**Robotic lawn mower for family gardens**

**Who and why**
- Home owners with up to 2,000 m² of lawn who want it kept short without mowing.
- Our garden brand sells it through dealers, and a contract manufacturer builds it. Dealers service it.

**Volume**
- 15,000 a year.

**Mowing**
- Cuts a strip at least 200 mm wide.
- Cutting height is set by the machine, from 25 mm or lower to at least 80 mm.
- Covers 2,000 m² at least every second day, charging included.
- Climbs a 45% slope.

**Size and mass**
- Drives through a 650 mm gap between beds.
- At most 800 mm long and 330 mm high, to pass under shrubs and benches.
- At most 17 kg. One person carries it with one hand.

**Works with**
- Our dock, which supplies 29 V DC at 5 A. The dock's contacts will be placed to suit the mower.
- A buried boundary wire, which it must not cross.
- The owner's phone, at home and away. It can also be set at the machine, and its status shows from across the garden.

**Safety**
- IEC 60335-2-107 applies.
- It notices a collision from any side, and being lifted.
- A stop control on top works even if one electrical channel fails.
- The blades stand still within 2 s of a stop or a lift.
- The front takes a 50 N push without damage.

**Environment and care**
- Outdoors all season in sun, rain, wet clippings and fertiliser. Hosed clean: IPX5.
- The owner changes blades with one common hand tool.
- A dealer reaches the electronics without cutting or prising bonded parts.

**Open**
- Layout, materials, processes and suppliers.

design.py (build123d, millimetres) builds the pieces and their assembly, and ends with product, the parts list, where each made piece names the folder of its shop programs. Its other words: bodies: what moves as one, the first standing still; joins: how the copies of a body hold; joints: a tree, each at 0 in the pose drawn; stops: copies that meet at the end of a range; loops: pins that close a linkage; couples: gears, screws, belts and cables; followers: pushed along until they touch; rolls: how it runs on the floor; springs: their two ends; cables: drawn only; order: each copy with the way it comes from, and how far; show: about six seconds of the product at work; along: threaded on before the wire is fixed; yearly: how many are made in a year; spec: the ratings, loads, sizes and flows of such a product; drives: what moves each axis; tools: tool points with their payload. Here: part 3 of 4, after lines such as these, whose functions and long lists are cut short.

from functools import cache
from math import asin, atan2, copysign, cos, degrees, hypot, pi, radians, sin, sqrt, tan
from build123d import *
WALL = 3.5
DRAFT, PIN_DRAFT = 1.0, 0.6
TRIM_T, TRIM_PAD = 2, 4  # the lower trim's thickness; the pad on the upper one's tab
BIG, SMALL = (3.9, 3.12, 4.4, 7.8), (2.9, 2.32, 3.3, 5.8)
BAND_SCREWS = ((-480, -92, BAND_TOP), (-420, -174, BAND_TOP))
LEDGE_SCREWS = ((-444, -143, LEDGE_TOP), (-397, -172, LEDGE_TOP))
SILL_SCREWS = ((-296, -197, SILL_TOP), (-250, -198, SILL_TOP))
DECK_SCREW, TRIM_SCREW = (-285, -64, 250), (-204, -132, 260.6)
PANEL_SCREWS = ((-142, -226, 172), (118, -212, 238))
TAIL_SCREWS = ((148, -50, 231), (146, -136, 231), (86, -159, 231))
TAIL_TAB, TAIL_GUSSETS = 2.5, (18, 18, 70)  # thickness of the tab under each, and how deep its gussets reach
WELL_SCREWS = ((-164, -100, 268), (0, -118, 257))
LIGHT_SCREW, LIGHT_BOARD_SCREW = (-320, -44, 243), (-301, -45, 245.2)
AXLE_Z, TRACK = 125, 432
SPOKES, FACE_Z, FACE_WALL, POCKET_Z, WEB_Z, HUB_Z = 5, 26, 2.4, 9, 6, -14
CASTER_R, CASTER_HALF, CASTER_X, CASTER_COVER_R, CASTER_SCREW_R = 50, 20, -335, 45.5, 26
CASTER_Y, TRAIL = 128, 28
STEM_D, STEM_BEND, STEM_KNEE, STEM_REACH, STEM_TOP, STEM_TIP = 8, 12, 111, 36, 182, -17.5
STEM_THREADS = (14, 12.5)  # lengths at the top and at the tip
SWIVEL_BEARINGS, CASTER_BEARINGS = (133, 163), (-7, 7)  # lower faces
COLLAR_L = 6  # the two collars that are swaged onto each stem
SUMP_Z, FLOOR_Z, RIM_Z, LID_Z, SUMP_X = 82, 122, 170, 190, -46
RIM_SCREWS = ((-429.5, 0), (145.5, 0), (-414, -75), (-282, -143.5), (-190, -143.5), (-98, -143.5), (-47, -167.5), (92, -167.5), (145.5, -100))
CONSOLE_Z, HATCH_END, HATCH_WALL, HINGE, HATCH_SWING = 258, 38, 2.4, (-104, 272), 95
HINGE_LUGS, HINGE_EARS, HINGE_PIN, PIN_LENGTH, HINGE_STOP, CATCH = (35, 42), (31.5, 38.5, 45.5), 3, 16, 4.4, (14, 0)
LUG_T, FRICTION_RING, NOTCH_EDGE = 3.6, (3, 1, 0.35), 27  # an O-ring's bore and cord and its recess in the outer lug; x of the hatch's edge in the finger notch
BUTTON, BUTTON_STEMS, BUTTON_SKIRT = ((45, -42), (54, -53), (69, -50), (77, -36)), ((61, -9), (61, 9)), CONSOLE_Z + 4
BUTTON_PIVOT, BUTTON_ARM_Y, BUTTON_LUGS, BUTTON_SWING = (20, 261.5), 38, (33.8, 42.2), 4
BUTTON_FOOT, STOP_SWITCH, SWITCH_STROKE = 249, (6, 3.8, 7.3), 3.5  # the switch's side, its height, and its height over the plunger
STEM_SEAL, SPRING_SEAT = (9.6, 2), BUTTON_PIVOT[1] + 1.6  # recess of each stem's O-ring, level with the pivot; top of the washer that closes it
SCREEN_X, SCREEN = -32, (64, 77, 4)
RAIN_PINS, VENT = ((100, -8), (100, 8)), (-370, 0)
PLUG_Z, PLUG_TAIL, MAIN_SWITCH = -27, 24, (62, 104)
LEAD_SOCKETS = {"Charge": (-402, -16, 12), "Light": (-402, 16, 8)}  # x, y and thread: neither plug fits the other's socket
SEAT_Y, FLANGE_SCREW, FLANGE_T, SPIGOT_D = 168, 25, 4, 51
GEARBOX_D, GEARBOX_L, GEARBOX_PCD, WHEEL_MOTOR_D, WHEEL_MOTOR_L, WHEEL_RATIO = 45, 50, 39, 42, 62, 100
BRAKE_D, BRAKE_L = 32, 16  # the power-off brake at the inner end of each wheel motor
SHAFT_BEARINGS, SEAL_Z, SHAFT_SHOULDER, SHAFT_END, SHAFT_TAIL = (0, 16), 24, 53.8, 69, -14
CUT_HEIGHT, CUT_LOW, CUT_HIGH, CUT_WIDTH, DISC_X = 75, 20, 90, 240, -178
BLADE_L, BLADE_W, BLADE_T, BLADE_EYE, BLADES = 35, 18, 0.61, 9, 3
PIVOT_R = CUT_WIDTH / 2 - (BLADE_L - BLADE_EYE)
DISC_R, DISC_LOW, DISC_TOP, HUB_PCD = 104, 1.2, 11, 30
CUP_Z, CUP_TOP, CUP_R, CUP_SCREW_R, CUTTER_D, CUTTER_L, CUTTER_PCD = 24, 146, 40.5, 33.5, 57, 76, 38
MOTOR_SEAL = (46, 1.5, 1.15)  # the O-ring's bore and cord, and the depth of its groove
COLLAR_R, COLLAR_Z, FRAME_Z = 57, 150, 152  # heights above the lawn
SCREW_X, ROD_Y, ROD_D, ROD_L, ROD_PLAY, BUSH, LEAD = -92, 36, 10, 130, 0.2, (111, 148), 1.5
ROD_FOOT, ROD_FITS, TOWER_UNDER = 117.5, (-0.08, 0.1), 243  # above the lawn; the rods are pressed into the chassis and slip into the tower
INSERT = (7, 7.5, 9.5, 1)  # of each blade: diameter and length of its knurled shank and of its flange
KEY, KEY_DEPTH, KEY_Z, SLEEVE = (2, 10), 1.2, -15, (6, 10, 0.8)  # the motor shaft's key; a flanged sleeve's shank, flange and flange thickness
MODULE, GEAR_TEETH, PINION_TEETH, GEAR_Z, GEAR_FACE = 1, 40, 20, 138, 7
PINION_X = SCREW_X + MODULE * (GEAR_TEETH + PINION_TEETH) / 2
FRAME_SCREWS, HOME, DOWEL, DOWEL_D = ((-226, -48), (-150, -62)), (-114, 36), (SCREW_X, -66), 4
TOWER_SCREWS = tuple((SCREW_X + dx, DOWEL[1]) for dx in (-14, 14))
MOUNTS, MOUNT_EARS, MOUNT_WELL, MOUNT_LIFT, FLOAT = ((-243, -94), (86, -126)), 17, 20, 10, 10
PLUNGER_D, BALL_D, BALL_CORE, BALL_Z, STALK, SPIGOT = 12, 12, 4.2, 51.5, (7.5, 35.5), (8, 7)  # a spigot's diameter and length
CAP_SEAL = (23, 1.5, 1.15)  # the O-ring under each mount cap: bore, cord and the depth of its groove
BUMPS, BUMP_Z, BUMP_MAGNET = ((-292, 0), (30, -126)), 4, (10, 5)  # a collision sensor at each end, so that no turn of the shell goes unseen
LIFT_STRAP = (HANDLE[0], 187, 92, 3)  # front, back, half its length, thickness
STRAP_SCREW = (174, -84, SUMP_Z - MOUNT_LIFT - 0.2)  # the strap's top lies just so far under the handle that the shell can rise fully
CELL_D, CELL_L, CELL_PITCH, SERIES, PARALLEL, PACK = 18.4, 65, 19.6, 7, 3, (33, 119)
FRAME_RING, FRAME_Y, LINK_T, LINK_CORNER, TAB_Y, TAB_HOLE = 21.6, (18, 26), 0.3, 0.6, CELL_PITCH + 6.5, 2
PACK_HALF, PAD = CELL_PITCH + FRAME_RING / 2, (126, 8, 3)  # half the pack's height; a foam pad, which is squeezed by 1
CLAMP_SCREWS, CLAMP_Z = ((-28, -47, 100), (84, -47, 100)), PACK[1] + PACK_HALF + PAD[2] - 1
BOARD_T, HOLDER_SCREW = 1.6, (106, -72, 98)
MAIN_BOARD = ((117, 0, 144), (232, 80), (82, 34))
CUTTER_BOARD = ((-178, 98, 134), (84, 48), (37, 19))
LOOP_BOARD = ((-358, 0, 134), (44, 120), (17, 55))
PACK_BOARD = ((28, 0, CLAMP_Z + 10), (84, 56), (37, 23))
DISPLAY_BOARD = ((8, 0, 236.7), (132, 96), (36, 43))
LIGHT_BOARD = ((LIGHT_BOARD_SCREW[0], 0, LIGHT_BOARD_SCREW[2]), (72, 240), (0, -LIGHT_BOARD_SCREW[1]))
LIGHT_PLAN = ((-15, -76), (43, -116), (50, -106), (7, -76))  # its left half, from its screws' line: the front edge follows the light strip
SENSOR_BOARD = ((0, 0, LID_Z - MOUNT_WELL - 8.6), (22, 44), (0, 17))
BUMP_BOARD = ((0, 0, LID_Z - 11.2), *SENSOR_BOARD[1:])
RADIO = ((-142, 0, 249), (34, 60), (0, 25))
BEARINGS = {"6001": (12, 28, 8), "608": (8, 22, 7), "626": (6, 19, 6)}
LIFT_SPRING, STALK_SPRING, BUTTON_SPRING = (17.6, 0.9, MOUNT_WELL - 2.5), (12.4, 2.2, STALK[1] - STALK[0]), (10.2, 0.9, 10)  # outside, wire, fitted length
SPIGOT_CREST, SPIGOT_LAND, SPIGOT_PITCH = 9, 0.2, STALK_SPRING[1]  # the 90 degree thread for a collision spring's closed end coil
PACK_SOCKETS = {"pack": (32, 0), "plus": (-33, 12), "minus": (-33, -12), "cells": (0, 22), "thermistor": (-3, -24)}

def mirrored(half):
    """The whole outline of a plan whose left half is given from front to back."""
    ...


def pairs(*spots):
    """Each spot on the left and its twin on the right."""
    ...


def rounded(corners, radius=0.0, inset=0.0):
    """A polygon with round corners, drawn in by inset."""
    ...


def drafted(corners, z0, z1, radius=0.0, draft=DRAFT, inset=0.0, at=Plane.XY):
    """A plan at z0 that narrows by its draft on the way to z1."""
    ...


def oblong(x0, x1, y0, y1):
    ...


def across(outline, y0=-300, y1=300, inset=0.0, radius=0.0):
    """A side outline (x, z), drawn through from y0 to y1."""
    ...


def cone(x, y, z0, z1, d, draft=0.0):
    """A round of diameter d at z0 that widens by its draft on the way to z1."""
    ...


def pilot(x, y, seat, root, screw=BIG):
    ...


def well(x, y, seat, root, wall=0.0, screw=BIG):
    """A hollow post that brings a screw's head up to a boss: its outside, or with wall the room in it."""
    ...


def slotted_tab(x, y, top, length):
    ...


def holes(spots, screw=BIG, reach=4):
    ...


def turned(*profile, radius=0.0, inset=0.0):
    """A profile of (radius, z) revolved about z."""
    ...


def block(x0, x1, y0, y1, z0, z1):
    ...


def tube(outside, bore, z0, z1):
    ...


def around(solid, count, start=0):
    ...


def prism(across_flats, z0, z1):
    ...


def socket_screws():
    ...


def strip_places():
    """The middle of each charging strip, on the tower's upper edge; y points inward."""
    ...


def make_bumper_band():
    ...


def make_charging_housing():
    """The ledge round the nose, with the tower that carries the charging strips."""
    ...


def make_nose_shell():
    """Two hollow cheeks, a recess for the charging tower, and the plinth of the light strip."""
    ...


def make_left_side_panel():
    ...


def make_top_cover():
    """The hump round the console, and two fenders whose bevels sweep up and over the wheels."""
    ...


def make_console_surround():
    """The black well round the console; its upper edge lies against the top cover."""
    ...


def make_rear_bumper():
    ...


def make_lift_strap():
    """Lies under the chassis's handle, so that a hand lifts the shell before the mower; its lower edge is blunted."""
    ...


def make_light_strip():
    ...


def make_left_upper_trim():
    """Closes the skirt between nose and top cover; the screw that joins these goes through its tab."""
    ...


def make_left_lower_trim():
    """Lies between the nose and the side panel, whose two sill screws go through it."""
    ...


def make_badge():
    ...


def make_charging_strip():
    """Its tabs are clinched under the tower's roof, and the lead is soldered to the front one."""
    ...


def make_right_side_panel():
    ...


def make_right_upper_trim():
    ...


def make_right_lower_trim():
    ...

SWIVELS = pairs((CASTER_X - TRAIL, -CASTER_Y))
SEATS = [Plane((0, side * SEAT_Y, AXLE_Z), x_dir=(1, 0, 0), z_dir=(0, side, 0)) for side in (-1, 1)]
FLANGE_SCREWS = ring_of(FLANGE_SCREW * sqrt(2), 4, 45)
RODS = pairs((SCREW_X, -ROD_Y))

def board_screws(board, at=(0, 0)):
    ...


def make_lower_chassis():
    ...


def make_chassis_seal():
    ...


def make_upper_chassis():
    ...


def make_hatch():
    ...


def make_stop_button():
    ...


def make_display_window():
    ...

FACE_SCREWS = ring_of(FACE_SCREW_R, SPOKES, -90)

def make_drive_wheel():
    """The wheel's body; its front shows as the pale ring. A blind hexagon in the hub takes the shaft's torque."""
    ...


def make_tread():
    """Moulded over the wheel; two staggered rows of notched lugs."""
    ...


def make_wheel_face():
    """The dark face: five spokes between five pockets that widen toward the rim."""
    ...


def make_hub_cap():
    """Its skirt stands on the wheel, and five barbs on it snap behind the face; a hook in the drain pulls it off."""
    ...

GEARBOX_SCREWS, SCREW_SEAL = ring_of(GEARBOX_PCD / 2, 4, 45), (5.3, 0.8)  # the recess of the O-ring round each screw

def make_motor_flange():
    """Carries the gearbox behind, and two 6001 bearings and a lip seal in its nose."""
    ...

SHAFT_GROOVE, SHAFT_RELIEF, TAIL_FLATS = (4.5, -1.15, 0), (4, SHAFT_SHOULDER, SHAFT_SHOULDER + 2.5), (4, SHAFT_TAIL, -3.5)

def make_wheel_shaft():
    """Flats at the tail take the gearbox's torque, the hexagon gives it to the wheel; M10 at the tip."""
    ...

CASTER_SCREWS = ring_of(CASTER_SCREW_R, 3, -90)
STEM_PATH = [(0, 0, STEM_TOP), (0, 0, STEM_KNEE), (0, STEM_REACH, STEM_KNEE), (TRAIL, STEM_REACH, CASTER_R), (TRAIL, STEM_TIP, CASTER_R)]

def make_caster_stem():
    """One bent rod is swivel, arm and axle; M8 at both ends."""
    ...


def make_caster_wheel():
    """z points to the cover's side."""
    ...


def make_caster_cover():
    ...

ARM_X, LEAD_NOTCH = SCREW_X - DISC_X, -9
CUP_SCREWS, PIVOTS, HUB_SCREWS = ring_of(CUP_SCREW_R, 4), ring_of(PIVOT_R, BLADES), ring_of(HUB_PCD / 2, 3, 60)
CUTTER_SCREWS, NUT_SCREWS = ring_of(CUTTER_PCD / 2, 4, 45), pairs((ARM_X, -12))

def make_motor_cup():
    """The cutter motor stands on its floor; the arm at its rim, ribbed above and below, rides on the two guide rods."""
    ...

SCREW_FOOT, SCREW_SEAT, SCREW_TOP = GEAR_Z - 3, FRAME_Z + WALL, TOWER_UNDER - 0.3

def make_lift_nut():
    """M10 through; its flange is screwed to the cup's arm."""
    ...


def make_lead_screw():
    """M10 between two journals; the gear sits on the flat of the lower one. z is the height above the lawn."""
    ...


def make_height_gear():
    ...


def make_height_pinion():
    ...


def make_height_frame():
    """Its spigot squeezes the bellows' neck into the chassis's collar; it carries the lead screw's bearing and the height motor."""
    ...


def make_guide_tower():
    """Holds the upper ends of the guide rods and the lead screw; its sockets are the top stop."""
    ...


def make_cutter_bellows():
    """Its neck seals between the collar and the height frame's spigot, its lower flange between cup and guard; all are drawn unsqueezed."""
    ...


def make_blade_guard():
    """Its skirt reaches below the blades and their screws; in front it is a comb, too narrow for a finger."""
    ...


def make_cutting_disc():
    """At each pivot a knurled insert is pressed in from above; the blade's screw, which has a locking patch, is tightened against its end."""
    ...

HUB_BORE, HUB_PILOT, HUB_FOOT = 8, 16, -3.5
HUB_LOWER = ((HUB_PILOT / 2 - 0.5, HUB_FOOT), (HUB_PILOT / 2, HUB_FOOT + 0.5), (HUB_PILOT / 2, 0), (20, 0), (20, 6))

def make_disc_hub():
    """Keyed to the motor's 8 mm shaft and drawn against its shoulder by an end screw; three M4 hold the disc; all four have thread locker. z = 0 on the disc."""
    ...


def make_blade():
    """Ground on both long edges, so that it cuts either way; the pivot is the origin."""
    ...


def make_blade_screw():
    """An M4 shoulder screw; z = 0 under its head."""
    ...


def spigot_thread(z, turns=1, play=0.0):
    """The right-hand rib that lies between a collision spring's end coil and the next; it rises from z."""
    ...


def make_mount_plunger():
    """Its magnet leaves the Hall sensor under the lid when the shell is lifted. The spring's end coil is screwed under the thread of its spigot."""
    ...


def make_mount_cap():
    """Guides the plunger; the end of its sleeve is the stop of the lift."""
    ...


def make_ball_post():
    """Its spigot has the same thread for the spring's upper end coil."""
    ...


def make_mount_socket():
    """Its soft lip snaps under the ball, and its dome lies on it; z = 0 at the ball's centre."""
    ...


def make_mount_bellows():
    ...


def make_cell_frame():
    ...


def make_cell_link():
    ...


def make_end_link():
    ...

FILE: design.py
def make_battery_clamp():
    """Presses the cell frames onto the chassis's ribs through two foam pads, and carries the protection board."""
    top, (front, rear) = CLAMP_Z + WALL, CLAMP_SCREWS
    with BuildPart() as part:
        add(drafted(oblong(front[0] - 11, rear[0] + 14, -28, 28), top, CLAMP_Z, 4))
        add([drafted(oblong(x - 10.5, x + 10.5, y - 10.5, 10.5 - y), top, CLAMP_Z, 9) for x, y, _ in CLAMP_SCREWS])
        add([well(x, y, z, top - 1) for x, y, z in pairs(*CLAMP_SCREWS)])
        add([well(x, y, z, top, WALL) for x, y, z in pairs(*CLAMP_SCREWS)] + holes(pairs(*CLAMP_SCREWS)), mode=Mode.SUBTRACT)
        add([cone(x, y, z, top - 1, SMALL[3], PIN_DRAFT) for x, y, z in board_screws(PACK_BOARD)])
        add([pilot(x, y, z, CLAMP_Z + 1.5, SMALL) for x, y, z in board_screws(PACK_BOARD)], mode=Mode.SUBTRACT)
    return part.part


MAIN_PLANE = Plane((MAIN_BOARD[0][0] + BOARD_T, 0, MAIN_BOARD[0][2]), x_dir=(0, -1, 0), z_dir=(-1, 0, 0))
MAIN_SCREWS = board_screws(((0, 0, 0), *MAIN_BOARD[1:]))
HOLDER_PEGS = (*((u, 36) for u in (-45, -10, 26, 52, 108)), (49, -3), (-112.5, -3), (-108, -32))  # behind the sockets


def make_board_holder():
    """Stands across the rear of the chassis on two slotted feet."""
    x, y, seat = HOLDER_SCREW
    (wide, high), low = MAIN_BOARD[1], seat - 1 - MAIN_BOARD[0][2]
    with BuildPart() as part:
        add(MAIN_PLANE * drafted(oblong(-wide / 2, wide / 2, low, high / 2), -5, -5 - WALL, 4))
        add([MAIN_PLANE * drafted(oblong(u - 19, u + 19, -26, 26), -5, -5 - WALL, 6, -DRAFT) for u in (-84, -24, 24, 84)], mode=Mode.SUBTRACT)
        add([MAIN_PLANE * cone(u, v, 0, -6, SMALL[3], PIN_DRAFT) for u, v, _ in MAIN_SCREWS])
        add([MAIN_PLANE * cone(u, v, 0, -6, 3.5, DRAFT) for u, v in HOLDER_PEGS])
        add([MAIN_PLANE * pilot(u, v, 0, -5 - WALL, SMALL) for u, v, _ in MAIN_SCREWS], mode=Mode.SUBTRACT)
        add([slotted_tab(x, side * y, seat + WALL, MAIN_PLANE.origin.X + 6 - x) for side in (-1, 1)])
    return part.part


def bare_board(board, *leads, plan=None):
    with BuildPart() as part:
        with BuildSketch():
            if plan:
                add(rounded(mirrored(plan), 2))
            else:
                RectangleRounded(*board[1], 2)
            with Locations(*[s[:2] for s in board_screws(((0, 0, 0), *board[1:]))]):
                Circle(1.6, mode=Mode.SUBTRACT)
            for at in leads:
                with Locations(at):
                    Circle(2.15 / 2, mode=Mode.SUBTRACT)
        extrude(amount=BOARD_T, dir=(0, 0, 1))
    return part.part


def make_main_board():
    return bare_board(MAIN_BOARD)


def make_cutter_board():
    return bare_board(CUTTER_BOARD)


def make_loop_board():
    return bare_board(LOOP_BOARD)


def make_protection_board():
    return bare_board(PACK_BOARD, PACK_SOCKETS["plus"], PACK_SOCKETS["minus"])


def make_display_board():
    return bare_board(DISPLAY_BOARD)


def make_light_board():
    return bare_board(LIGHT_BOARD, plan=LIGHT_PLAN)


def make_mount_sensor_board():
    return bare_board(SENSOR_BOARD)


def make_collision_board():
    return bare_board(BUMP_BOARD)


# ---------------------------------------------------------------- springs, drawn as tubes of their fitted length
def coil(outside, wire, length):
    return tube(outside, outside - 2 * wire, 0, length)


def make_lift_spring():
    return coil(*LIFT_SPRING)


def make_collision_spring():
    with BuildPart() as part:
        add(coil(*STALK_SPRING))
        for z in (-SPIGOT_PITCH / 2, STALK_SPRING[2] - 1.5 * SPIGOT_PITCH):
            add(spigot_thread(z, 2, 0.03), mode=Mode.SUBTRACT)
    return part.part


def make_button_spring():
    return coil(*BUTTON_SPRING)


# ---------------------------------------------------------------- bought parts
def make_tapping_screw(d, length):
    head, high = 0.95 * d, 0.83 * d
    with BuildPart() as part:
        add(turned((0, high), (0.65 * head, high), (head, 0.57 * high), (head, 0), (d / 2, 0), (d / 2, 0.8 * d - length), (0.4, -length), (0, -length)))
        add(around(block(-0.5 * d, 0.5 * d, -0.1 * d, 0.1 * d, 0.45 * high, high), 4)[:2], mode=Mode.SUBTRACT)
    return part.part


def make_socket_screw(d, length, head, high, key, top):
    with BuildPart() as part:
        add(turned((0, high), (top / 2, high), (head / 2, high - (head - top) / 2.4), (head / 2, 0), (d / 2, 0), (d / 2, 0.12 * d - length), (0.38 * d, -length),
                   (0, -length)))
        add(prism(key, 0.45 * high, high), mode=Mode.SUBTRACT)
    return part.part


def make_lock_nut(d, flats, body, high):
    with BuildPart() as part:
        add(prism(flats, 0, body))
        add(turned((0, 0), (flats / 2, 0), (0.6 * flats, 0.14 * d), (0.6 * flats, body - 0.14 * d), (flats / 2, body), (0, body)), mode=Mode.INTERSECT)
        add(turned((0, body), (0.47 * flats, body), (0.4 * flats, high), (0, high)))
        Hole(d / 2)
    return part.part


def make_thin_nut(d, flats, high):
    with BuildPart() as part:
        add(prism(flats, 0, high))
        add(turned((0, 0), (flats / 2, 0), (0.6 * flats, 0.08 * flats), (0.6 * flats, high - 0.08 * flats), (flats / 2, high), (0, high)), mode=Mode.INTERSECT)
        Hole(d / 2)
    return part.part


def make_e_clip(groove, outside, thick):
    return tube(outside, groove, 0, thick) - across([(0, -1), (outside, -1), (outside, 2), (0, 2)], -0.42 * groove, 0.42 * groove)


def make_pin(d, length):
    return turned((0, 0), (0.4 * d, 0), (d / 2, d / 10), (d / 2, length - d / 10), (0.4 * d, length), (0, length))


def make_inner_ring(size):
    bore, outside, width = BEARINGS[size]
    return tube(bore + 0.32 * (outside - bore), bore, 0, width)


def make_outer_ring(size):
    bore, outside, width = BEARINGS[size]
    seal, race = (bore + 0.32 * (outside - bore)) / 2 + 0.05, outside / 2 - 0.14 * (outside - bore)
    return turned((seal, 0.3), (race, 0.3), (race, 0), (outside / 2, 0), (outside / 2, width), (race, width), (race, width - 0.3), (seal, width - 0.3))


def make_flanged_sleeve():
    shank, flange, thick = SLEEVE
    return tube(shank, 4.3, 0, WALL) + tube(flange, 4.3, -thick, 0)


def make_insert():
    d, length, flange, thick = INSERT
    top = length + thick
    return turned((2.15, 0), (d / 2 - 0.2, 0), (d / 2, 0.4), (d / 2, length), (flange / 2, length), (flange / 2, top), (2, top), (2, 1.2), (2.15, 1.2))


def make_lip_seal():
    return turned((14.12, 0), (14.12, 7), (8, 7), (7.5, 4), (7.4, 2), (8.5, 2), (9.5, 5.5), (12.5, 5.5), (12.5, 0))


def make_o_ring(bore, cord):
    return Solid.make_torus((bore + cord) / 2, cord / 2)


def make_gearbox():
    """Three planetary stages; z = 0 at its face, with four M3."""
    r = GEARBOX_D / 2
    with BuildPart() as part:
        add(turned((12, 0), (r - 0.4, 0), (r, -0.4), (r, -12), (r - 0.3, -12), (r - 0.3, 8 - GEARBOX_L), (r, 8 - GEARBOX_L), (r, -GEARBOX_L), (5.5, -GEARBOX_L),
                   (5.5, -18), (10.1, -18), (10.1, -3), (12, -3)))
        add([cone(x, y, 0, -9, 3) for x, y in GEARBOX_SCREWS], mode=Mode.SUBTRACT)
    return part.part


def make_gearbox_carrier():
    return cone(0, 0, -17.5, -3.5, 20) - (cone(0, 0, SHAFT_TAIL - 1, 0, 10.04) & block(-4.02, 4.02, -6, 6, -20, 0))


def make_wheel_stator():
    """With the housing of its brake."""
    r, z0, z1 = WHEEL_MOTOR_D / 2, -GEARBOX_L, -GEARBOX_L - WHEEL_MOTOR_L
    brake, z2 = BRAKE_D / 2, z1 - BRAKE_L
    return turned((2.55, z0), (r, z0), (r, z1 + 9), (r - 1, z1 + 9), (r - 1, z1 + 1), (r - 2, z1), (brake, z1), (brake, z2 + 1), (brake - 1, z2), (0, z2),
                  (0, z2 + 3), (12, z2 + 3), (12, z2 + 7), (2.55, z2 + 7), (2.55, z1 + 11), (11, z1 + 11), (11, z0 - 7), (2.55, z0 - 7))


def make_wheel_rotor():
    """With the first sun wheel and the brake's disc on its shaft."""
    z0, z1 = -GEARBOX_L, -GEARBOX_L - WHEEL_MOTOR_L
    z2 = z1 - BRAKE_L
    return turned((0, -18), (5, -18), (5, z0 + 1), (2.5, z0 + 1), (2.5, z0 - 7.5), (10.5, z0 - 7.5), (10.5, z1 + 11.5), (2.5, z1 + 11.5),
                  (2.5, z2 + 6.5), (11.5, z2 + 6.5), (11.5, z2 + 3.5), (0, z2 + 3.5))


def make_cutter_stator():
    """57 frame; z = 0 at its face, with a 25 pilot and four M4."""
    r, top = CUTTER_D / 2, CUTTER_L
    with BuildPart() as part:
        add(turned((6.05, -2), (12.5, -2), (12.5, 0), (r, 0), (r, 11), (r - 0.5, 11), (r - 0.5, top - 14), (r, top - 14), (r, top - 2), (r - 2, top), (0, top),
                   (0, top - 3), (4.05, top - 3),
                   (4.05, top - 13), (14.5, top - 13), (14.5, 10), (6.05, 10)))
        add([cone(x, y, 0, 8, 4) for x, y in CUTTER_SCREWS], mode=Mode.SUBTRACT)
    return part.part


def make_key():
    """DIN 6885 A, where it lies in the cutter motor's shaft."""
    wide, length = KEY
    with BuildPart() as part:
        with BuildSketch(Plane.YZ.offset(HUB_BORE / 2 - KEY_DEPTH)):
            with Locations((0, KEY_Z + length / 2)):
                SlotOverall(length, wide, rotation=90)
        extrude(amount=wide)
    return part.part


def make_cutter_rotor():
    """Its shaft has a keyway, and M4 in its end."""
    top = CUTTER_L
    with BuildPart() as part:
        add(turned((0, -10), (2, -10), (2, -20), (3.6, -20), (3.99, -19.6), (3.99, -4), (6, -4), (6, 10.5), (14, 10.5), (14, top - 13.5), (4, top - 13.5),
                   (4, top - 3.5), (0, top - 3.5)))
        add(make_key(), mode=Mode.SUBTRACT)
    return part.part


def make_height_motor():
    """25 mm gearmotor with encoder; z = 0 at its face, with two M3 17 apart."""
    with BuildPart() as part:
        add(turned((2.03, -2.5), (3.5, -2.5), (3.5, 0), (12.5, 0), (12.5, 21), (12.2, 21), (12.2, 52), (11, 52), (11, 62), (0, 62), (0, 10), (2.03, 10)))
        add([cone(0, y, 0, 6, 3) for y in (-8.5, 8.5)], mode=Mode.SUBTRACT)
    return part.part


def make_height_motor_shaft():
    tip = GEAR_Z - FRAME_Z - WALL
    return cone(0, 0, tip, 9.8, 4) - block(1.5, 3, -3, 3, tip, tip + GEAR_FACE)


def make_cell():
    r = CELL_D / 2
    return turned((0, 0), (r - 0.4, 0), (r, 0.5), (r, 63.3), (r - 0.4, 63.8), (3.3, 63.8), (3.3, CELL_L), (0, CELL_L))


def make_battery_pad():
    return block(-PAD[0] / 2, PAD[0] / 2, -PAD[1] / 2, PAD[1] / 2, -PAD[2], 0)


def make_screen():
    return block(-SCREEN[0] / 2, SCREEN[0] / 2, -SCREEN[1] / 2, SCREEN[1] / 2, -SCREEN[2], 0)


def make_stop_switch():
    side, high, _ = STOP_SWITCH
    return block(-side / 2, side / 2, -side / 2, side / 2, 0, high) - turned((0, 0.2), (1.3, 0.2), (1.3, high), (0, high))


def make_switch_plunger():
    return cone(0, 0, SWITCH_STROKE + 0.3, STOP_SWITCH[2], 2.5)


def make_radio():
    return bare_board(RADIO) + block(-12.5, 12.5, -19, 6, BOARD_T, 6) + block(-13, 13, 8, 19, BOARD_T, 4.4)


def make_lead_socket(d):
    """M12 or M8 panel socket, put in from inside over its O-ring; z = 0 under the floor."""
    return prism(d + 6, WALL, WALL + 4).rotate(Axis.Z, 30) - tube(d + 4, d, WALL, WALL + 1.15) + cone(0, 0, -16, WALL, d) + cone(0, 0, WALL + 4, 13, d - 2)


def make_lead_plug(d):
    """Angled M12 or M8 plug with its knurled ring."""
    r = d / 2
    with BuildPart() as part:
        add(turned((r, -8), (r + 1.5, -8), (r + 1.5, -20), (r - 0.5, -20), (r - 0.5, PLUG_Z - r + 0.5), (0, PLUG_Z - r + 0.5), (0, -16), (r, -16)))
        add(Solid.make_cylinder(0.75 * r, PLUG_TAIL, Plane((0, 0, PLUG_Z), z_dir=(-1, 0, 0))))
    return part.part


def make_vent():
    return turned((0, 4), (7, 4), (8, 3), (8, 0), (5.95, 0), (5.95, -6), (0, -6))


def make_main_switch():
    """Two sprung barbs hold it in a 20 hole."""
    barb = turned((8.9, WALL), (10.5, WALL), (9.9, 8), (9.9, 15), (8.9, 15)) & block(0, 12, -2.5, 2.5, 0, 16)
    with BuildPart() as part:
        add(turned((0, -4), (8, -4), (11.5, -2), (11.5, 0), (9.95, 0), (9.95, 16), (0, 16)))
        add(around(block(7.5, 12, -3, 3, WALL - 0.5, 14), 2), mode=Mode.SUBTRACT)
        add(around(barb, 2) + around(block(4.2, 5, -2.4, 2.4, 16, 24), 2))
    return part.part


# ---------------------------------------------------------------- where things stand
UP, DOWN, AHEAD, BACK, LEFT, RIGHT = (0, 0, 1), (0, 0, -1), (-1, 0, 0), (1, 0, 0), (0, -1, 0), (0, 1, 0)
WHEELS = [Plane((0, side * TRACK / 2, AXLE_Z), x_dir=(-side, 0, 0), z_dir=(0, side, 0)).location for side in (-1, 1)]
DRIVES = [seat.location for seat in SEATS]

CASTERS = [Plane((CASTER_X, y, CASTER_R), x_dir=BACK, z_dir=LEFT).location for _, y in SWIVELS]
POSTS = [Pos(x, y, LID_Z) for x, y in pairs(*MOUNTS)]
SENSORS, BUMP_SENSORS = ([(x, y, board[0][2]) for x, y in spots] for board, spots in ((SENSOR_BOARD, pairs(*MOUNTS)), (BUMP_BOARD, BUMPS)))
CUTTER, FLIP = Pos(DISC_X, 0, CUT_HEIGHT), Rot(180, 0, 0)
COLLARS = [place for (x, y), wheel in zip(SWIVELS, CASTERS)
           for place in (Pos(x, y, SWIVEL_BEARINGS[0] - COLLAR_L), wheel * Pos(0, 0, -CASTER_BEARINGS[1] - 7 - COLLAR_L))]
SWIVEL_RINGS = [Pos(x, y, z) for x, y in SWIVELS for z in SWIVEL_BEARINGS]
CASTER_RINGS = [wheel * Pos(0, 0, -z - 7) for wheel in CASTERS for z in CASTER_BEARINGS]
SHAFT_RINGS = [drive * Pos(0, 0, z) for drive in DRIVES for z in SHAFT_BEARINGS]


def on_top(spots, over=0.0):
    """Screws that go down into spots."""
    return [Pos(x, y, z + over) for x, y, z in spots]


def from_below(spots, under=WALL):
    return [Pos(x, y, z - under) * FLIP for x, y, z in spots]


def in_pack(column, y, side, row=1):
    """A place in the battery whose z points to that side."""
    return Plane((PACK[0] + (column - (SERIES - 1) / 2) * CELL_PITCH, y, PACK[1] + (row - 1) * CELL_PITCH), x_dir=(-side, 0, 0), z_dir=(0, side, 0)).location


if __name__ == "__main__":
    strip, wheel, tread, wheel_face, hub_cap = make_charging_strip(), make_drive_wheel(), make_tread(), make_wheel_face(), make_hub_cap()
    flange, shaft, gearbox, carrier = make_motor_flange(), make_wheel_shaft(), make_gearbox(), make_gearbox_carrier()
    stator, rotor, lip_seal, flange_seal = make_wheel_stator(), make_wheel_rotor(), make_lip_seal(), make_o_ring(SPIGOT_D, 2)
    stem, caster_wheel, caster_cover, collar = make_caster_stem(), make_caster_wheel(), make_caster_cover(), tube(12, STEM_D - 0.02, 0, COLLAR_L)
    blade, blade_screw, rod, pin = make_blade(), make_blade_screw(), make_pin(ROD_D, ROD_L), make_pin(HINGE_PIN, PIN_LENGTH)
    charge, light = (Pos(x, y, FLOOR_Z) for x, y, _ in LEAD_SOCKETS.values())
    screw_seal, stem_seal, pad, washer_m8, sleeve = make_o_ring(3, 1), make_o_ring(7, 1.5), make_battery_pad(), tube(16, 8.4, 0, 1.6), make_flanged_sleeve()
    plunger, mount_cap, ball_post, socket, boot = make_mount_plunger(), make_mount_cap(), make_ball_post(), make_mount_socket(), make_mount_bellows()
    stop_switch, switch_plunger = make_stop_switch(), make_switch_plunger()
    cap_seal, friction_ring = make_o_ring(*CAP_SEAL[:2]), make_o_ring(*FRICTION_RING[:2])
    lift_spring, collision_spring, button_spring = make_lift_spring(), make_collision_spring(), make_button_spring()
    cell, cell_frame, cell_link, end_link, sensor_board = make_cell(), make_cell_frame(), make_cell_link(), make_end_link(), make_mount_sensor_board()
    big, big_long, small = (make_tapping_screw(*size) for size in ((3.9, 13), (3.9, 16), (2.9, 9.5)))
    cap_m3, button_m3, button_m4 = make_socket_screw(3, 10, 5.5, 3, 2.5, 5), make_socket_screw(3, 8, 5.7, 1.65, 2, 2.6), make_socket_screw(4, 10, 7.6, 2.2, 2.5, 3.4)
    insert, nut_m8, nut_m10 = make_insert(), make_lock_nut(8, 13, 6.8, 9.2), make_lock_nut(10, 16, 8.4, 11.4)
    clip, washer_m4, washer_m10, magnet = make_e_clip(9, 18.5, 1.1), tube(12, 4.3, 0, 1), tube(20, 10.5, 0, 2), cone(0, 0, 0, 3, 6)
    inner_6001, outer_6001, inner_608, outer_608 = (ring(size) for size in ("6001", "608") for ring in (make_inner_ring, make_outer_ring))
    swivel_spacer, axle_spacer = (tube(12, 8.2, 0, high - low - 7) for low, high in (SWIVEL_BEARINGS, CASTER_BEARINGS))
    floor_boards = board_screws(CUTTER_BOARD) + board_screws(LOOP_BOARD)
    lid_boards = [s for at in pairs(*MOUNTS) for s in board_screws(SENSOR_BOARD, at)] + [s for at in BUMPS for s in board_screws(BUMP_BOARD, at)]
    lid_boards += board_screws(DISPLAY_BOARD) + board_screws(RADIO)
    collision_board, collision_magnet = make_collision_board(), cone(0, 0, 0, BUMP_MAGNET[1], BUMP_MAGNET[0])

    assembly = Compound(children=[
        Location() * make_lower_chassis(),  # Lower chassis-1
        Location() * make_chassis_seal(),  # Chassis seal-1
        Location() * make_upper_chassis(),  # Upper chassis-1
        *[place * big for place in on_top((x, y, RIM_Z + WALL) for x, y in pairs(*RIM_SCREWS))],  # Rim screw
        charge * make_lead_socket(12),  # Lead socket-1
        charge * Pos(0, 0, WALL + 0.575) * make_o_ring(12, 1.5),  # Socket seal-1
        charge * Pos(0, 0, -6) * make_thin_nut(12, 18, 6),  # Socket nut-1
        charge * make_lead_plug(12),  # Lead plug-1
        light * make_lead_socket(8),  # Light socket-1
        light * Pos(0, 0, WALL + 0.575) * make_o_ring(8, 1.5),  # Light socket seal-1
        light * Pos(0, 0, -4) * make_thin_nut(8, 13, 4),  # Light socket nut-1
        light * make_lead_plug(8),  # Light plug-1
        Pos(*VENT, LID_Z) * make_vent(),  # Vent-1
        Pos(*MAIN_SWITCH, SUMP_Z) * make_main_switch(),  # Main switch-1

        *[drive * flange for drive in DRIVES],  # Motor flange
        *[drive * Pos(0, 0, -1.35) * flange_seal for drive in DRIVES],  # Flange seal
        *[drive * Pos(x, y, FLANGE_T) * big for drive in DRIVES for x, y in FLANGE_SCREWS],  # Flange screw
        *[drive * stator for drive in DRIVES],  # Wheel motor stator
        *[drive * rotor for drive in DRIVES],  # Wheel motor rotor
        *[drive * gearbox for drive in DRIVES],  # Gearbox
        *[drive * carrier for drive in DRIVES],  # Gearbox carrier
        *[drive * Pos(x, y, FLANGE_T) * cap_m3 for drive in DRIVES for x, y in GEARBOX_SCREWS],  # Gearbox screw
        *[drive * Pos(x, y, SCREW_SEAL[1] / 2) * screw_seal for drive in DRIVES for x, y in GEARBOX_SCREWS],  # Screw seal
        *[place * outer_6001 for place in SHAFT_RINGS],  # Shaft bearing outer ring
        *[place * inner_6001 for place in SHAFT_RINGS],  # Shaft bearing inner ring
        *[drive * Pos(0, 0, SEAL_Z) * lip_seal for drive in DRIVES],  # Lip seal
        *[drive * shaft for drive in DRIVES],  # Wheel shaft
        *[drive * Pos(0, 0, -1.1) * clip for drive in DRIVES],  # Shaft clip
        *[place * wheel for place in WHEELS],  # Drive wheel
        *[place * tread for place in WHEELS],  # Tread
        *[place * wheel_face for place in WHEELS],  # Wheel face
        *[place * Pos(x, y, WEB_Z - 3.5) * FLIP * big for place in WHEELS for x, y in FACE_SCREWS],  # Face screw
        *[place * Pos(0, 0, WEB_Z) * washer_m10 for place in WHEELS],  # Wheel washer
        *[place * Pos(0, 0, WEB_Z + 2) * nut_m10 for place in WHEELS],  # Wheel nut
        *[place * hub_cap for place in WHEELS],  # Hub cap

        *[Pos(x, y) * stem for x, y in SWIVELS],  # Caster stem
        *[place * outer_608 for place in SWIVEL_RINGS],  # Swivel bearing outer ring
        *[place * inner_608 for place in SWIVEL_RINGS],  # Swivel bearing inner ring
        *[place * outer_608 for place in CASTER_RINGS],  # Caster bearing outer ring
        *[place * inner_608 for place in CASTER_RINGS],  # Caster bearing inner ring
        *[Pos(x, y, SWIVEL_BEARINGS[0] + 7) * swivel_spacer for x, y in SWIVELS],  # Swivel spacer
        *[place * Pos(0, 0, -CASTER_BEARINGS[1]) * axle_spacer for place in CASTERS],  # Axle spacer
        *[place * collar for place in COLLARS],  # Collar
        *[Pos(x, y, RIM_Z) * nut_m8 for x, y in SWIVELS],  # Swivel nut
        *[place * Pos(0, 0, -CASTER_BEARINGS[0]) * nut_m8 for place in CASTERS],  # Axle nut
        *[place * caster_wheel for place in CASTERS],  # Caster wheel
        *[place * caster_cover for place in CASTERS],  # Caster cover
        *[place * Pos(x, y, CASTER_HALF - 5) * small for place in CASTERS for x, y in CASTER_SCREWS],  # Cover screw

        *[Pos(x, y, ROD_FOOT) * rod for x, y in RODS],  # Guide rod
        Location() * make_height_frame(),  # Height frame-1
        *[place * big for place in on_top((x, y, FRAME_Z + WALL) for x, y in pairs(*FRAME_SCREWS))],  # Frame screw
        Location() * make_guide_tower(),  # Guide tower-1
        *[place * big_long for place in on_top((x, y, FRAME_Z + 2 * WALL) for x, y in pairs(*TOWER_SCREWS))],  # Tower screw
        Pos(SCREW_X, 0, FRAME_Z + WALL - 6) * make_outer_ring("626"),  # Screw bearing outer ring-1
        Pos(SCREW_X, 0, FRAME_Z + WALL - 6) * make_inner_ring("626"),  # Screw bearing inner ring-1
        Pos(SCREW_X, 0) * make_lead_screw(),  # Lead screw-1
        Pos(SCREW_X, 0, GEAR_Z) * make_height_gear(),  # Height gear-1
        Pos(SCREW_X, 0, GEAR_Z - 0.7) * make_e_clip(5, 11, 0.7),  # Gear clip-1
        Pos(PINION_X, 0, FRAME_Z + WALL) * make_height_motor(),  # Height motor-1
        Pos(PINION_X, 0, FRAME_Z + WALL) * Rot(0, 0, 180 / PINION_TEETH) * make_height_motor_shaft(),  # Height motor shaft-1
        *[place * button_m3 for place in from_below(pairs((PINION_X, -8.5, FRAME_Z)), 0)],  # Height motor screw
        Pos(PINION_X, 0, GEAR_Z) * Rot(0, 0, 180 / PINION_TEETH) * make_height_pinion(),  # Height pinion-1
        Pos(*HOME, FRAME_Z + WALL - 18) * make_pin(6, 18),  # Home sensor-1
        CUTTER * make_motor_cup(),  # Motor cup-1
        CUTTER * Pos(ARM_X, 0, CUP_TOP) * make_lift_nut(),  # Lift nut-1
        *[CUTTER * Pos(x, y, CUP_TOP + 3) * small for x, y in NUT_SCREWS],  # Nut screw
        Pos(*HOME, CUT_HEIGHT + CUP_TOP - 8.5) * magnet,  # Home magnet-1
        CUTTER * make_cutter_bellows(),  # Cutter bellows-1
        CUTTER * make_blade_guard(),  # Blade guard-1
        *[CUTTER * Pos(x, y, CUP_Z - 2 - WALL) * FLIP * big_long for x, y in CUP_SCREWS],  # Guard screw
        CUTTER * Pos(0, 0, CUP_Z + 4 - MOTOR_SEAL[2] / 2) * make_o_ring(*MOTOR_SEAL[:2]),  # Motor seal-1
        CUTTER * Pos(0, 0, CUP_Z + 4) * make_cutter_stator(),  # Cutter motor stator-1
        CUTTER * Pos(0, 0, CUP_Z + 4) * make_cutter_rotor(),  # Cutter motor rotor-1
        *[CUTTER * Pos(x, y, CUP_Z) * FLIP * button_m4 for x, y in CUTTER_SCREWS],  # Cutter motor screw
        CUTTER * Pos(0, 0, DISC_TOP) * make_disc_hub(),  # Disc hub-1
        CUTTER * Pos(0, 0, CUP_Z + 4) * make_key(),  # Hub key-1
        CUTTER * Pos(0, 0, DISC_TOP + HUB_FOOT) * FLIP * washer_m4,  # Hub washer-1
        CUTTER * Pos(0, 0, DISC_TOP + HUB_FOOT - 1) * FLIP * button_m4,  # Hub screw-1
        CUTTER * make_cutting_disc(),  # Cutting disc-1
        *[CUTTER * Pos(x, y, DISC_TOP - 4) * FLIP * button_m4 for x, y in HUB_SCREWS],  # Disc screw
        *[CUTTER * Rot(0, 0, 360 * k / BLADES) * Pos(PIVOT_R, 0) * blade for k in range(BLADES)],  # Blade
        *[CUTTER * Pos(x, y) * FLIP * blade_screw for x, y in PIVOTS],  # Blade screw
        *[CUTTER * Pos(x, y, DISC_LOW) * insert for x, y in PIVOTS],  # Blade nut

        *[in_pack(i, -(-1) ** i * CELL_L / 2, (-1) ** i, k) * cell for i in range(SERIES) for k in range(PARALLEL)],  # Cell
        *[in_pack(SERIES // 2, side * FRAME_Y[0], side) * cell_frame for side in (-1, 1)],  # Cell frame
        *[in_pack(i + 0.5, (-1) ** i * CELL_L / 2, (-1) ** i) * cell_link for i in range(SERIES - 1)],  # Cell link
        *[in_pack(i, side * CELL_L / 2, side) * end_link for i, side in ((0, -1), (SERIES - 1, 1))],  # End link
        in_pack(2.5, 1 - CELL_L / 2, 1, 2) * Pos(0, 3.5, 0) * make_pin(2.4, 5),  # Thermistor-1
        Location() * make_battery_clamp(),  # Battery clamp-1
        *[Pos(PACK[0], side * sum(FRAME_Y) / 2, CLAMP_Z) * pad for side in (-1, 1)],  # Battery pad
        *[place * big for place in on_top(pairs(*CLAMP_SCREWS), WALL)],  # Clamp screw
        Pos(PACK_BOARD[0]) * make_protection_board(),  # Protection board-1
        *[place * small for place in on_top(board_screws(PACK_BOARD), BOARD_T)],  # Protection board screw
        Location() * make_board_holder(),  # Board holder-1
        *[place * big for place in on_top(pairs(HOLDER_SCREW), WALL)],  # Holder screw
        MAIN_PLANE.location * make_main_board(),  # Main board-1
        *[MAIN_PLANE.location * place * small for place in on_top(MAIN_SCREWS, BOARD_T)],  # Main board screw
        Pos(CUTTER_BOARD[0]) * make_cutter_board(),  # Cutter board-1
        Pos(LOOP_BOARD[0]) * make_loop_board(),  # Loop board-1
        *[place * small for place in on_top(floor_boards, BOARD_T)],  # Floor board screw

        Pos(SCREEN_X, 0, CONSOLE_Z) * make_display_window(),  # Display window-1
        Pos(SCREEN_X, 0, CONSOLE_Z) * make_screen(),  # Touchscreen-1
        Pos(DISPLAY_BOARD[0]) * make_display_board(),  # Display board-1
        *[Pos(x, y, DISPLAY_BOARD[0][2] + BOARD_T) * stop_switch for x, y in BUTTON_STEMS],  # Stop switch
        *[Pos(x, y, DISPLAY_BOARD[0][2] + BOARD_T) * switch_plunger for x, y in BUTTON_STEMS],  # Stop switch plunger
        Pos(RADIO[0]) * make_radio(),  # Radio module-1
        *[Pos(x, y, z + BOARD_T) * FLIP * sensor_board for x, y, z in SENSORS],  # Mount sensor board
        *[Pos(x, y, z + BOARD_T) * FLIP * collision_board for x, y, z in BUMP_SENSORS],  # Collision board
        *[place * small for place in from_below(lid_boards, 0)],  # Lid board screw
        *[Pos(x, y, 218) * make_pin(3, 16) for x, y in RAIN_PINS],  # Rain electrode
        Location() * make_hatch(),  # Hatch-1
        *[Pos(HINGE[0], side * (HINGE_EARS[1] + PIN_LENGTH / 2), HINGE[1]) * Rot(side * 90, 0, 0) * pin for side in (-1, 1)],  # Hinge pin
        *[Pos(HINGE[0], side * (HINGE_LUGS[1] + LUG_T / 2 + 0.05), HINGE[1]) * Rot(90, 0, 0) * friction_ring for side in (-1, 1)],  # Friction ring
        *[Pos(*CATCH, CONSOLE_Z + z) * magnet for z in (0, 3.3)],  # Catch magnet
        Location() * make_stop_button(),  # Stop button-1
        *[Pos(BUTTON_PIVOT[0], side * (BUTTON_ARM_Y + PIN_LENGTH / 2), BUTTON_PIVOT[1]) * Rot(side * 90, 0, 0) * pin for side in (-1, 1)],  # Button pin
        *[Pos(x, y, BUTTON_PIVOT[1] - STEM_SEAL[1] + 0.75) * stem_seal for x, y in BUTTON_STEMS],  # Stem seal
        *[Pos(x, y, BUTTON_PIVOT[1]) * washer_m8 for x, y in BUTTON_STEMS],  # Seal washer
        *[Pos(x, y, SPRING_SEAT) * button_spring for x, y in BUTTON_STEMS],  # Button spring
        *[Pos(x, y, BUTTON_FOOT - 1) * washer_m4 for x, y in BUTTON_STEMS],  # Button washer
        *[Pos(x, y, BUTTON_FOOT - 1) * FLIP * small for x, y in BUTTON_STEMS],  # Button screw

        *[post * plunger for post in POSTS],  # Mount plunger
        *[post * Pos(0, 0, -MOUNT_WELL) * magnet for post in POSTS],  # Plunger magnet
        *[post * Pos(0, 0, -LIFT_SPRING[2]) * lift_spring for post in POSTS],  # Lift spring
        *[post * Pos(0, 0, -CAP_SEAL[2] / 2) * cap_seal for post in POSTS],  # Cap seal
        *[post * mount_cap for post in POSTS],  # Mount cap
        *[post * Pos(side * MOUNT_EARS, 0, 2.5) * small for post in POSTS for side in (-1, 1)],  # Mount screw
        *[post * Pos(0, 0, STALK[0]) * collision_spring for post in POSTS],  # Collision spring
        *[post * ball_post for post in POSTS],  # Ball post
        *[post * Rot(0, 0, 90) * boot for post in POSTS],  # Mount bellows
        *[post * Pos(0, 0, BALL_Z) * socket for post in POSTS],  # Mount socket
        *[Pos(x, y, z - WALL) * sleeve for x, y, z in socket_screws()],  # Ear sleeve
        *[place * big for place in from_below(socket_screws(), WALL + 0.8)],  # Socket screw

        Location() * make_top_cover(),  # Top cover-1
        Location() * make_badge(),  # Badge-1
        Location() * make_console_surround(),  # Console surround-1
        *[place * big for place in from_below(pairs(*WELL_SCREWS))],  # Surround screw
        Location() * make_nose_shell(),  # Nose shell-1
        *[place * big for place in from_below(pairs(DECK_SCREW))],  # Nose screw
        *[place * big_long for place in from_below(pairs(TRIM_SCREW), TRIM_PAD + WALL)],  # Trim screw
        *[Pos(x, y, LID_Z + BUMP_Z) * collision_magnet for x, y in BUMPS],  # Collision magnet
        Location() * make_light_strip(),  # Light strip-1
        *[place * small for place in from_below(pairs(LIGHT_SCREW))],  # Light strip screw
        Pos(LIGHT_BOARD[0]) * make_light_board(),  # Light board-1
        *[place * small for place in on_top(board_screws(LIGHT_BOARD), BOARD_T)],  # Light board screw
        Location() * make_charging_housing(),  # Charging housing-1
        *[place * big for place in from_below(pairs(*LEDGE_SCREWS))],  # Housing screw
        *[place * strip for place in strip_places()],  # Charging strip
        Location() * make_bumper_band(),  # Bumper band-1
        *[place * big for place in from_below(pairs(*BAND_SCREWS))],  # Band screw
        Location() * make_left_side_panel(),  # Left side panel-1
        Location() * make_right_side_panel(),  # Right side panel-1
        *[place * big for place in from_below(pairs(*SILL_SCREWS, *PANEL_SCREWS))],  # Panel screw
        Location() * make_rear_bumper(),  # Rear bumper-1
        *[place * big for place in from_below(pairs(*TAIL_SCREWS), TAIL_TAB)],  # Bumper screw
        Location() * make_lift_strap(),  # Lift strap-1
        *[place * big for place in from_below(pairs(STRAP_SCREW), LIFT_STRAP[3])],  # Strap screw
        Location() * make_left_upper_trim(),  # Left upper trim-1
        Location() * make_right_upper_trim(),  # Right upper trim-1
        Location() * make_left_lower_trim(),  # Left lower trim-1
        Location() * make_right_lower_trim(),  # Right lower trim-1
    ])


# ---------------------------------------------------------------- the product
def each(name, *numbers):
    return [f"{name}-{n}" for n in numbers]


def span(name, count, first=1):
    return each(name, *range(first, first + count))


def made(name, material, finish, **more):
    return {name: {"folder": name.lower().replace(" ", "_"), "material": material, "finish": finish, **more}}


def bought(what, *names, **more):
    return {name: {"bought": what, **more} for name in names}


def thread(male, d, pitch, start, end):
    return {"male": male, "d": d, "pitch": pitch, "from": list(start), "to": list(end)}


def put(copies, way=UP, travel=40, **more):
    return {"put": [copies] if isinstance(copies, str) else copies, "from": list(way), "travel": travel, **more}


def group(name, first, *steps):
    return {"group": name, "steps": [{"put": [first] if isinstance(first, str) else first}, *steps]}


def joint(name, kind, on, at, axis, **more):
    return {"name": name, "type": kind, "on": on, "moves": name, "at": list(at), "axis": list(axis), **more}


def rings(name, *numbers):
    return each(name + " outer ring", *numbers) + each(name + " inner ring", *numbers)


PALE, GLOSS, DARK, BLACK = "#d0d2de plastic", "#3c3c3e plastic", "#48484a plastic", "black plastic"
WHEEL_UNIT = "planetary gearbox 100:1 on BLDC motor 42 mm 24 V 30 W, Hall sensors, power-off brake 0.1 N m"
CUTTER_UNIT = "BLDC motor 57 mm 24 V 80 W 3000 rpm with Hall sensors, shaft seal and keyway"
HEIGHT_UNIT = "geared DC motor 25 mm 24 V 4 W 240 rpm, pulse output"
PIECES = {
    **made("Top cover", "ASA", PALE), **made("Nose shell", "ASA", GLOSS), **made("Charging housing", "ASA", "#2c2c2e plastic"),
    **made("Bumper band", "PP", "#2c2c2e plastic"), **made("Lift strap", "aluminium 6061-T6", "aluminium"),
    **made("Left side panel", "ASA", DARK), **made("Right side panel", "ASA", DARK), **made("Rear bumper", "PP", DARK), **made("Console surround", "ASA", GLOSS),
    **made("Left upper trim", "ASA", PALE), **made("Right upper trim", "ASA", PALE), **made("Left lower trim", "ASA", PALE), **made("Right lower trim", "ASA", PALE),
    **made("Light strip", "PC", "white plastic"), **made("Badge", "ASA", GLOSS), **made("Charging strip", "phosphor bronze", "nickel", set=True),
    **made("Lower chassis", "PP-GF30", DARK), **made("Upper chassis", "ASA", DARK), **made("Hatch", "ASA", "#58585a plastic"),
    **made("Stop button", "ASA", "#f03c2c plastic"),
    **made("Display window", "PC", "clear"), **made("Button spring", "stainless steel 304", "stainless steel"),
    **made("Drive wheel", "PP-GF30", PALE), **made("Tread", "TPE", "black rubber"), **made("Wheel face", "ASA", DARK), **made("Hub cap", "PP", "#2c2c2e plastic"),
    **made("Motor flange", "PBT-GF30", BLACK),
    **made("Wheel shaft", "stainless steel 420", "stainless steel", threads=[thread(True, 10, 1.5, (0, 0, SHAFT_RELIEF[2]), (0, 0, SHAFT_END))]),
    **made("Caster stem", "stainless steel 304", "stainless steel",
           threads=[thread(True, 8, 1.25, STEM_PATH[0], (0, 0, STEM_TOP - STEM_THREADS[0])),
                    thread(True, 8, 1.25, STEM_PATH[-1], (TRAIL, STEM_TIP + STEM_THREADS[1], CASTER_R))]),
    **made("Caster wheel", "PP-GF30", "#2c2c2e plastic"), **made("Caster cover", "PP", DARK),
    **made("Motor cup", "PA6-GF30", BLACK), **made("Height frame", "PBT-GF30", BLACK), **made("Guide tower", "PA6-GF30", BLACK),
    **made("Height gear", "acetal (POM)", "white plastic"), **made("Height pinion", "PA6", "white plastic"),
    **made("Lead screw", "stainless steel 304", "stainless steel", threads=[thread(True, 10, LEAD, (0, 0, SCREW_SEAT + 2), (0, 0, SCREW_TOP))]),
    **made("Lift nut", "brass C360", "brass", threads=[thread(False, 10, LEAD, (0, 0, -9), (0, 0, 3))]),
    **made("Cutter bellows", "rubber EPDM", "black rubber"), **made("Blade guard", "PP", BLACK), **made("Cutting disc", "PA6-GF30", BLACK),
    **made("Disc hub", "aluminium 6061-T6", "aluminium",
           threads=[thread(False, 4, 0.7, (x, y, 0), (x, y, HUB_LOWER[-1][1])) for x, y in HUB_SCREWS]),
    **made("Blade", "stainless steel 420", "stainless steel"),
    **made("Blade screw", "bolt steel 23MnB4", "zinc steel", threads=[thread(True, 4, 0.7, (0, 0, -2), (0, 0, -11))]),
    **made("Mount plunger", "PBT-GF30", "white plastic"),
    **made("Ball post", "PA6", BLACK),
    **made("Mount cap", "acetal (POM)", BLACK), **made("Mount socket", "TPU", "black rubber"),
    **made("Mount bellows", "rubber EPDM", "black rubber"), **made("Lift spring", "stainless steel 304", "stainless steel"),
    **made("Collision spring", "stainless steel 304", "stainless steel"),
    **made("Cell frame", "ABS V0", BLACK), **made("Cell link", "steel DC01", "nickel"), **made("End link", "steel DC01", "nickel"),
    **made("Battery clamp", "ABS V0", BLACK), **made("Board holder", "ABS V0", BLACK),
    **{name: piece for board in ("Main", "Cutter", "Loop", "Protection", "Display", "Light", "Mount sensor", "Collision")
       for name, piece in made(board + " board", "FR4", "green plastic").items()},

    **bought(WHEEL_UNIT, "Wheel motor stator", finish="zinc steel", material="steel", grams=420),
    **bought(WHEEL_UNIT, "Wheel motor rotor", finish="steel", material="steel", grams=140),
    **bought(WHEEL_UNIT, "Gearbox", finish="blackened steel", material="steel", grams=440,
             threads=[thread(False, 3, 0.5, (x, y, 0), (x, y, -8)) for x, y in GEARBOX_SCREWS]),
    **bought(WHEEL_UNIT, "Gearbox carrier", finish="steel", material="steel", grams=30),
    **bought(CUTTER_UNIT, "Cutter motor stator", finish="aluminium", material="steel", grams=720,
             threads=[thread(False, 4, 0.7, (x, y, 0), (x, y, 7.5)) for x, y in CUTTER_SCREWS]),
    **bought(CUTTER_UNIT, "Cutter motor rotor", finish="steel", material="steel", grams=250, threads=[thread(False, 4, 0.7, (0, 0, -20), (0, 0, -10))]),
    **bought(HEIGHT_UNIT, "Height motor", finish="zinc steel", material="steel", grams=100, threads=[thread(False, 3, 0.5, (0, y, 0), (0, y, 5.5)) for y in (-8.5, 8.5)]),
    **bought(HEIGHT_UNIT, "Height motor shaft", finish="steel", material="steel", grams=3),
    **bought("Li-ion cell 18 x 65, 3.6 V 2.5 Ah, steel can", "Cell", finish="#2060c0 plastic", material="steel", grams=46),
    **bought("3.5 inch TFT touchscreen module 3.3 V 0.4 W", "Touchscreen", finish=GLOSS, material="glass", grams=40),
    **bought("GNSS, 4G and Bluetooth module with antennas 5 V 2 W", "Radio module", finish="nickel", material="FR4", grams=25),
    **bought("sealed round rocker switch 20 mm with panel gasket, 30 V 10 A", "Main switch", finish=BLACK, material="PA6", grams=8),
    **bought("detector switch 6 x 6 with sprung plunger, 3.5 mm travel, makes at 1.5 mm, 12 V 0.1 A", "Stop switch", "Stop switch plunger", finish=BLACK, material="PA6"),
    **bought("Hall proximity sensor 6 mm 5 V", "Home sensor", finish="brass", material="brass", grams=4),
    **bought("self-adhesive membrane vent 12 mm", "Vent", finish=BLACK, material="PA6", grams=2),
    **bought("M12 panel socket IP67, 4 poles 60 V 12 A", "Lead socket", finish=BLACK, material="PA6", grams=8,
             threads=[thread(True, 12, 1, (0, 0, 0), (0, 0, -16))]),
    **bought("M12 angled plug IP67, moulded on its lead, 4 poles 60 V 12 A", "Lead plug", finish=BLACK, material="PA6", grams=12,
             threads=[thread(False, 12, 1, (0, 0, -8), (0, 0, -16))]),
    **bought("M8 panel socket IP67, 3 poles 60 V 3 A", "Light socket", finish=BLACK, material="PA6", grams=4, threads=[thread(True, 8, 1, (0, 0, 0), (0, 0, -16))]),
    **bought("M8 angled plug IP67, moulded on its lead, 3 poles 60 V 3 A", "Light plug", finish=BLACK, material="PA6", grams=6,
             threads=[thread(False, 8, 1, (0, 0, -8), (0, 0, -16))]),
    **bought("NTC thermistor 10k, epoxy bead with lead", "Thermistor", finish=BLACK, material="bakelite"),
    **bought("self-adhesive foam strip 126 x 8 x 3", "Battery pad", finish="black rubber", material="foam", grams=1),
    **bought("EPDM sponge seal strip 4 x 3.5, ends overlapped", "Chassis seal", finish="black rubber", material="foam", grams=12),
    **bought("shaft seal 15 x 28 x 7 NBR", "Lip seal", finish="black rubber", material="rubber NBR", grams=5), **bought("ORING 51x2", "Flange seal"),
    **bought("ORING 23x1.5", "Cap seal"), **bought("ORING 46x1.5", "Motor seal"), **bought("ORING 3x1", "Screw seal", "Friction ring"),
    **bought("ORING 7x1.5", "Stem seal"), **bought("ORING 12x1.5", "Socket seal"), **bought("ORING 8x1.5", "Light socket seal"),
    **bought("swage collar 12 x 6 for 8 mm rod, stainless", "Collar", finish="stainless steel", material="stainless steel 304"),
    **bought("parallel key DIN 6885 A 2 x 2 x 10", "Hub key", finish="steel", material="steel"),
    **bought("large washer ISO 7093, 4.3 x 12 x 1", "Hub washer", "Button washer", finish="stainless steel", material="stainless steel 304"),
    **bought("spacer sleeve 12 x 8.2 x 23", "Swivel spacer", finish="zinc steel", material="steel"),
    **bought("flanged spacer sleeve 6 x 4.3 x 3.5", "Ear sleeve", finish="zinc steel", material="steel"),
    **bought("spacer sleeve 12 x 8.2 x 7", "Axle spacer", finish="zinc steel", material="steel"),
    **{f"{use} bearing {ring} ring": {"bought": f"BEARING {size} 2RS", "finish": "steel", "material": "steel"}
       for use, size in (("Shaft", "6001"), ("Screw", "626"), ("Swivel", "608"), ("Caster", "608")) for ring in ("outer", "inner")},
    **bought("TAPPING 3.9x13", "Rim screw", "Flange screw", "Face screw", "Frame screw", "Clamp screw", "Holder screw", "Socket screw", "Surround screw", "Nose screw",
             "Housing screw", "Band screw", "Panel screw", "Bumper screw", "Strap screw"),
    **bought("TAPPING 3.9x16", "Tower screw", "Guard screw", "Trim screw"),
    **bought("TAPPING 2.9x9.5", "Nut screw", "Main board screw", "Floor board screw", "Lid board screw", "Button screw", "Mount screw", "Light strip screw",
             "Protection board screw", "Light board screw"),
    **bought("TAPPING 2.9x9.5", "Cover screw", finish="blackened steel"),
    **bought("ISO4762 M3x10", "Gearbox screw"), **bought("ISO7380 M3x8", "Height motor screw"), **bought("ISO7380 M4x10", "Cutter motor screw", "Disc screw", "Hub screw"),
    **bought("knurled press-in insert M4 x 7.5 with flange", "Blade nut", finish="stainless steel", material="stainless steel 304",
             threads=[thread(False, 4, 0.7, (0, 0, 1.2), (0, 0, INSERT[1] + INSERT[3]))]),
    **bought("ISO7040 M8", "Swivel nut", "Axle nut"),
    **bought("ISO7040 M10", "Wheel nut"), **bought("ISO4035 M12x1", "Socket nut"), **bought("ISO4035 M8x1", "Light socket nut"),
    **bought("ISO7089 M8", "Seal washer"),
    **bought("ISO7089 M10", "Wheel washer"), **bought("DIN6799 9", "Shaft clip"), **bought("DIN6799 5", "Gear clip"),
    **bought("ISO2338 10x130", "Guide rod"), **bought("ISO2338 3x16", "Rain electrode", finish="stainless steel"),
    **bought("grooved pin ISO 8740 3 x 16", "Hinge pin", "Button pin", finish="stainless steel", material="stainless steel 304"),

    **bought("MAGNET 6x3", "Home magnet", "Catch magnet", "Plunger magnet"), **bought("MAGNET 10x5", "Collision magnet"),
}

SIDES = (("left", 1, LEFT, RIGHT), ("right", 2, RIGHT, LEFT))  # name, number, outward, inward
POST_NAMES = ("bump", "post 2", "post 3", "post 4")  # in a collision the four posts lean together and the shell slides back
BODIES = {
    "chassis": ["Lower chassis-1"],
    "cutting height": ["Motor cup-1", "Cutter bellows-1", "Lift nut-1", *span("Nut screw", 2), "Home magnet-1", "Blade guard-1", *span("Guard screw", 4), "Motor seal-1",
                       "Cutter motor stator-1", *span("Cutter motor screw", 4)],
    "lead screw": ["Lead screw-1", "Height gear-1", "Gear clip-1", "Screw bearing inner ring-1"],
    "height pinion": ["Height motor shaft-1", "Height pinion-1"],
    "disc": ["Cutter motor rotor-1", "Disc hub-1", "Hub key-1", "Hub washer-1", "Hub screw-1", "Cutting disc-1", *span("Disc screw", 3),
             *(copy for name in ("Blade screw", "Blade nut") for copy in span(name, BLADES))],
    **{f"blade {n}": each("Blade", n) for n in range(1, BLADES + 1)},
    "hatch": ["Hatch-1", "Catch magnet-2"],
    "stop button": ["Stop button-1", *span("Button washer", 2), *span("Button screw", 2)],
    **{f"stop switch {n}": each("Stop switch plunger", n) for n in (1, 2)},
    "shell lift": [copy for name in ("Mount plunger", "Plunger magnet", "Collision spring") for copy in span(name, 4)],
    **{post: each("Ball post", n) for n, post in enumerate(POST_NAMES, 1)},
    "shell": [*(copy for name in ("Mount socket", "Surround screw", "Housing screw", "Band screw") for copy in span(name, 4)),
              *(copy for name in ("Collision magnet", "Nose screw", "Trim screw", "Light strip screw", "Light board screw", "Charging strip",
                                         "Strap screw") for copy in span(name, 2)),
              *span("Bumper screw", 6), *span("Socket screw", 8), *span("Ear sleeve", 8), *span("Panel screw", 8),
              *(name + "-1" for name in ("Top cover", "Badge", "Console surround", "Nose shell", "Light strip", "Light board", "Charging housing", "Bumper band",
                                         "Rear bumper", "Lift strap")),
              *(f"{side} {name}-1" for side in ("Left", "Right") for name in ("side panel", "upper trim", "lower trim"))],
}
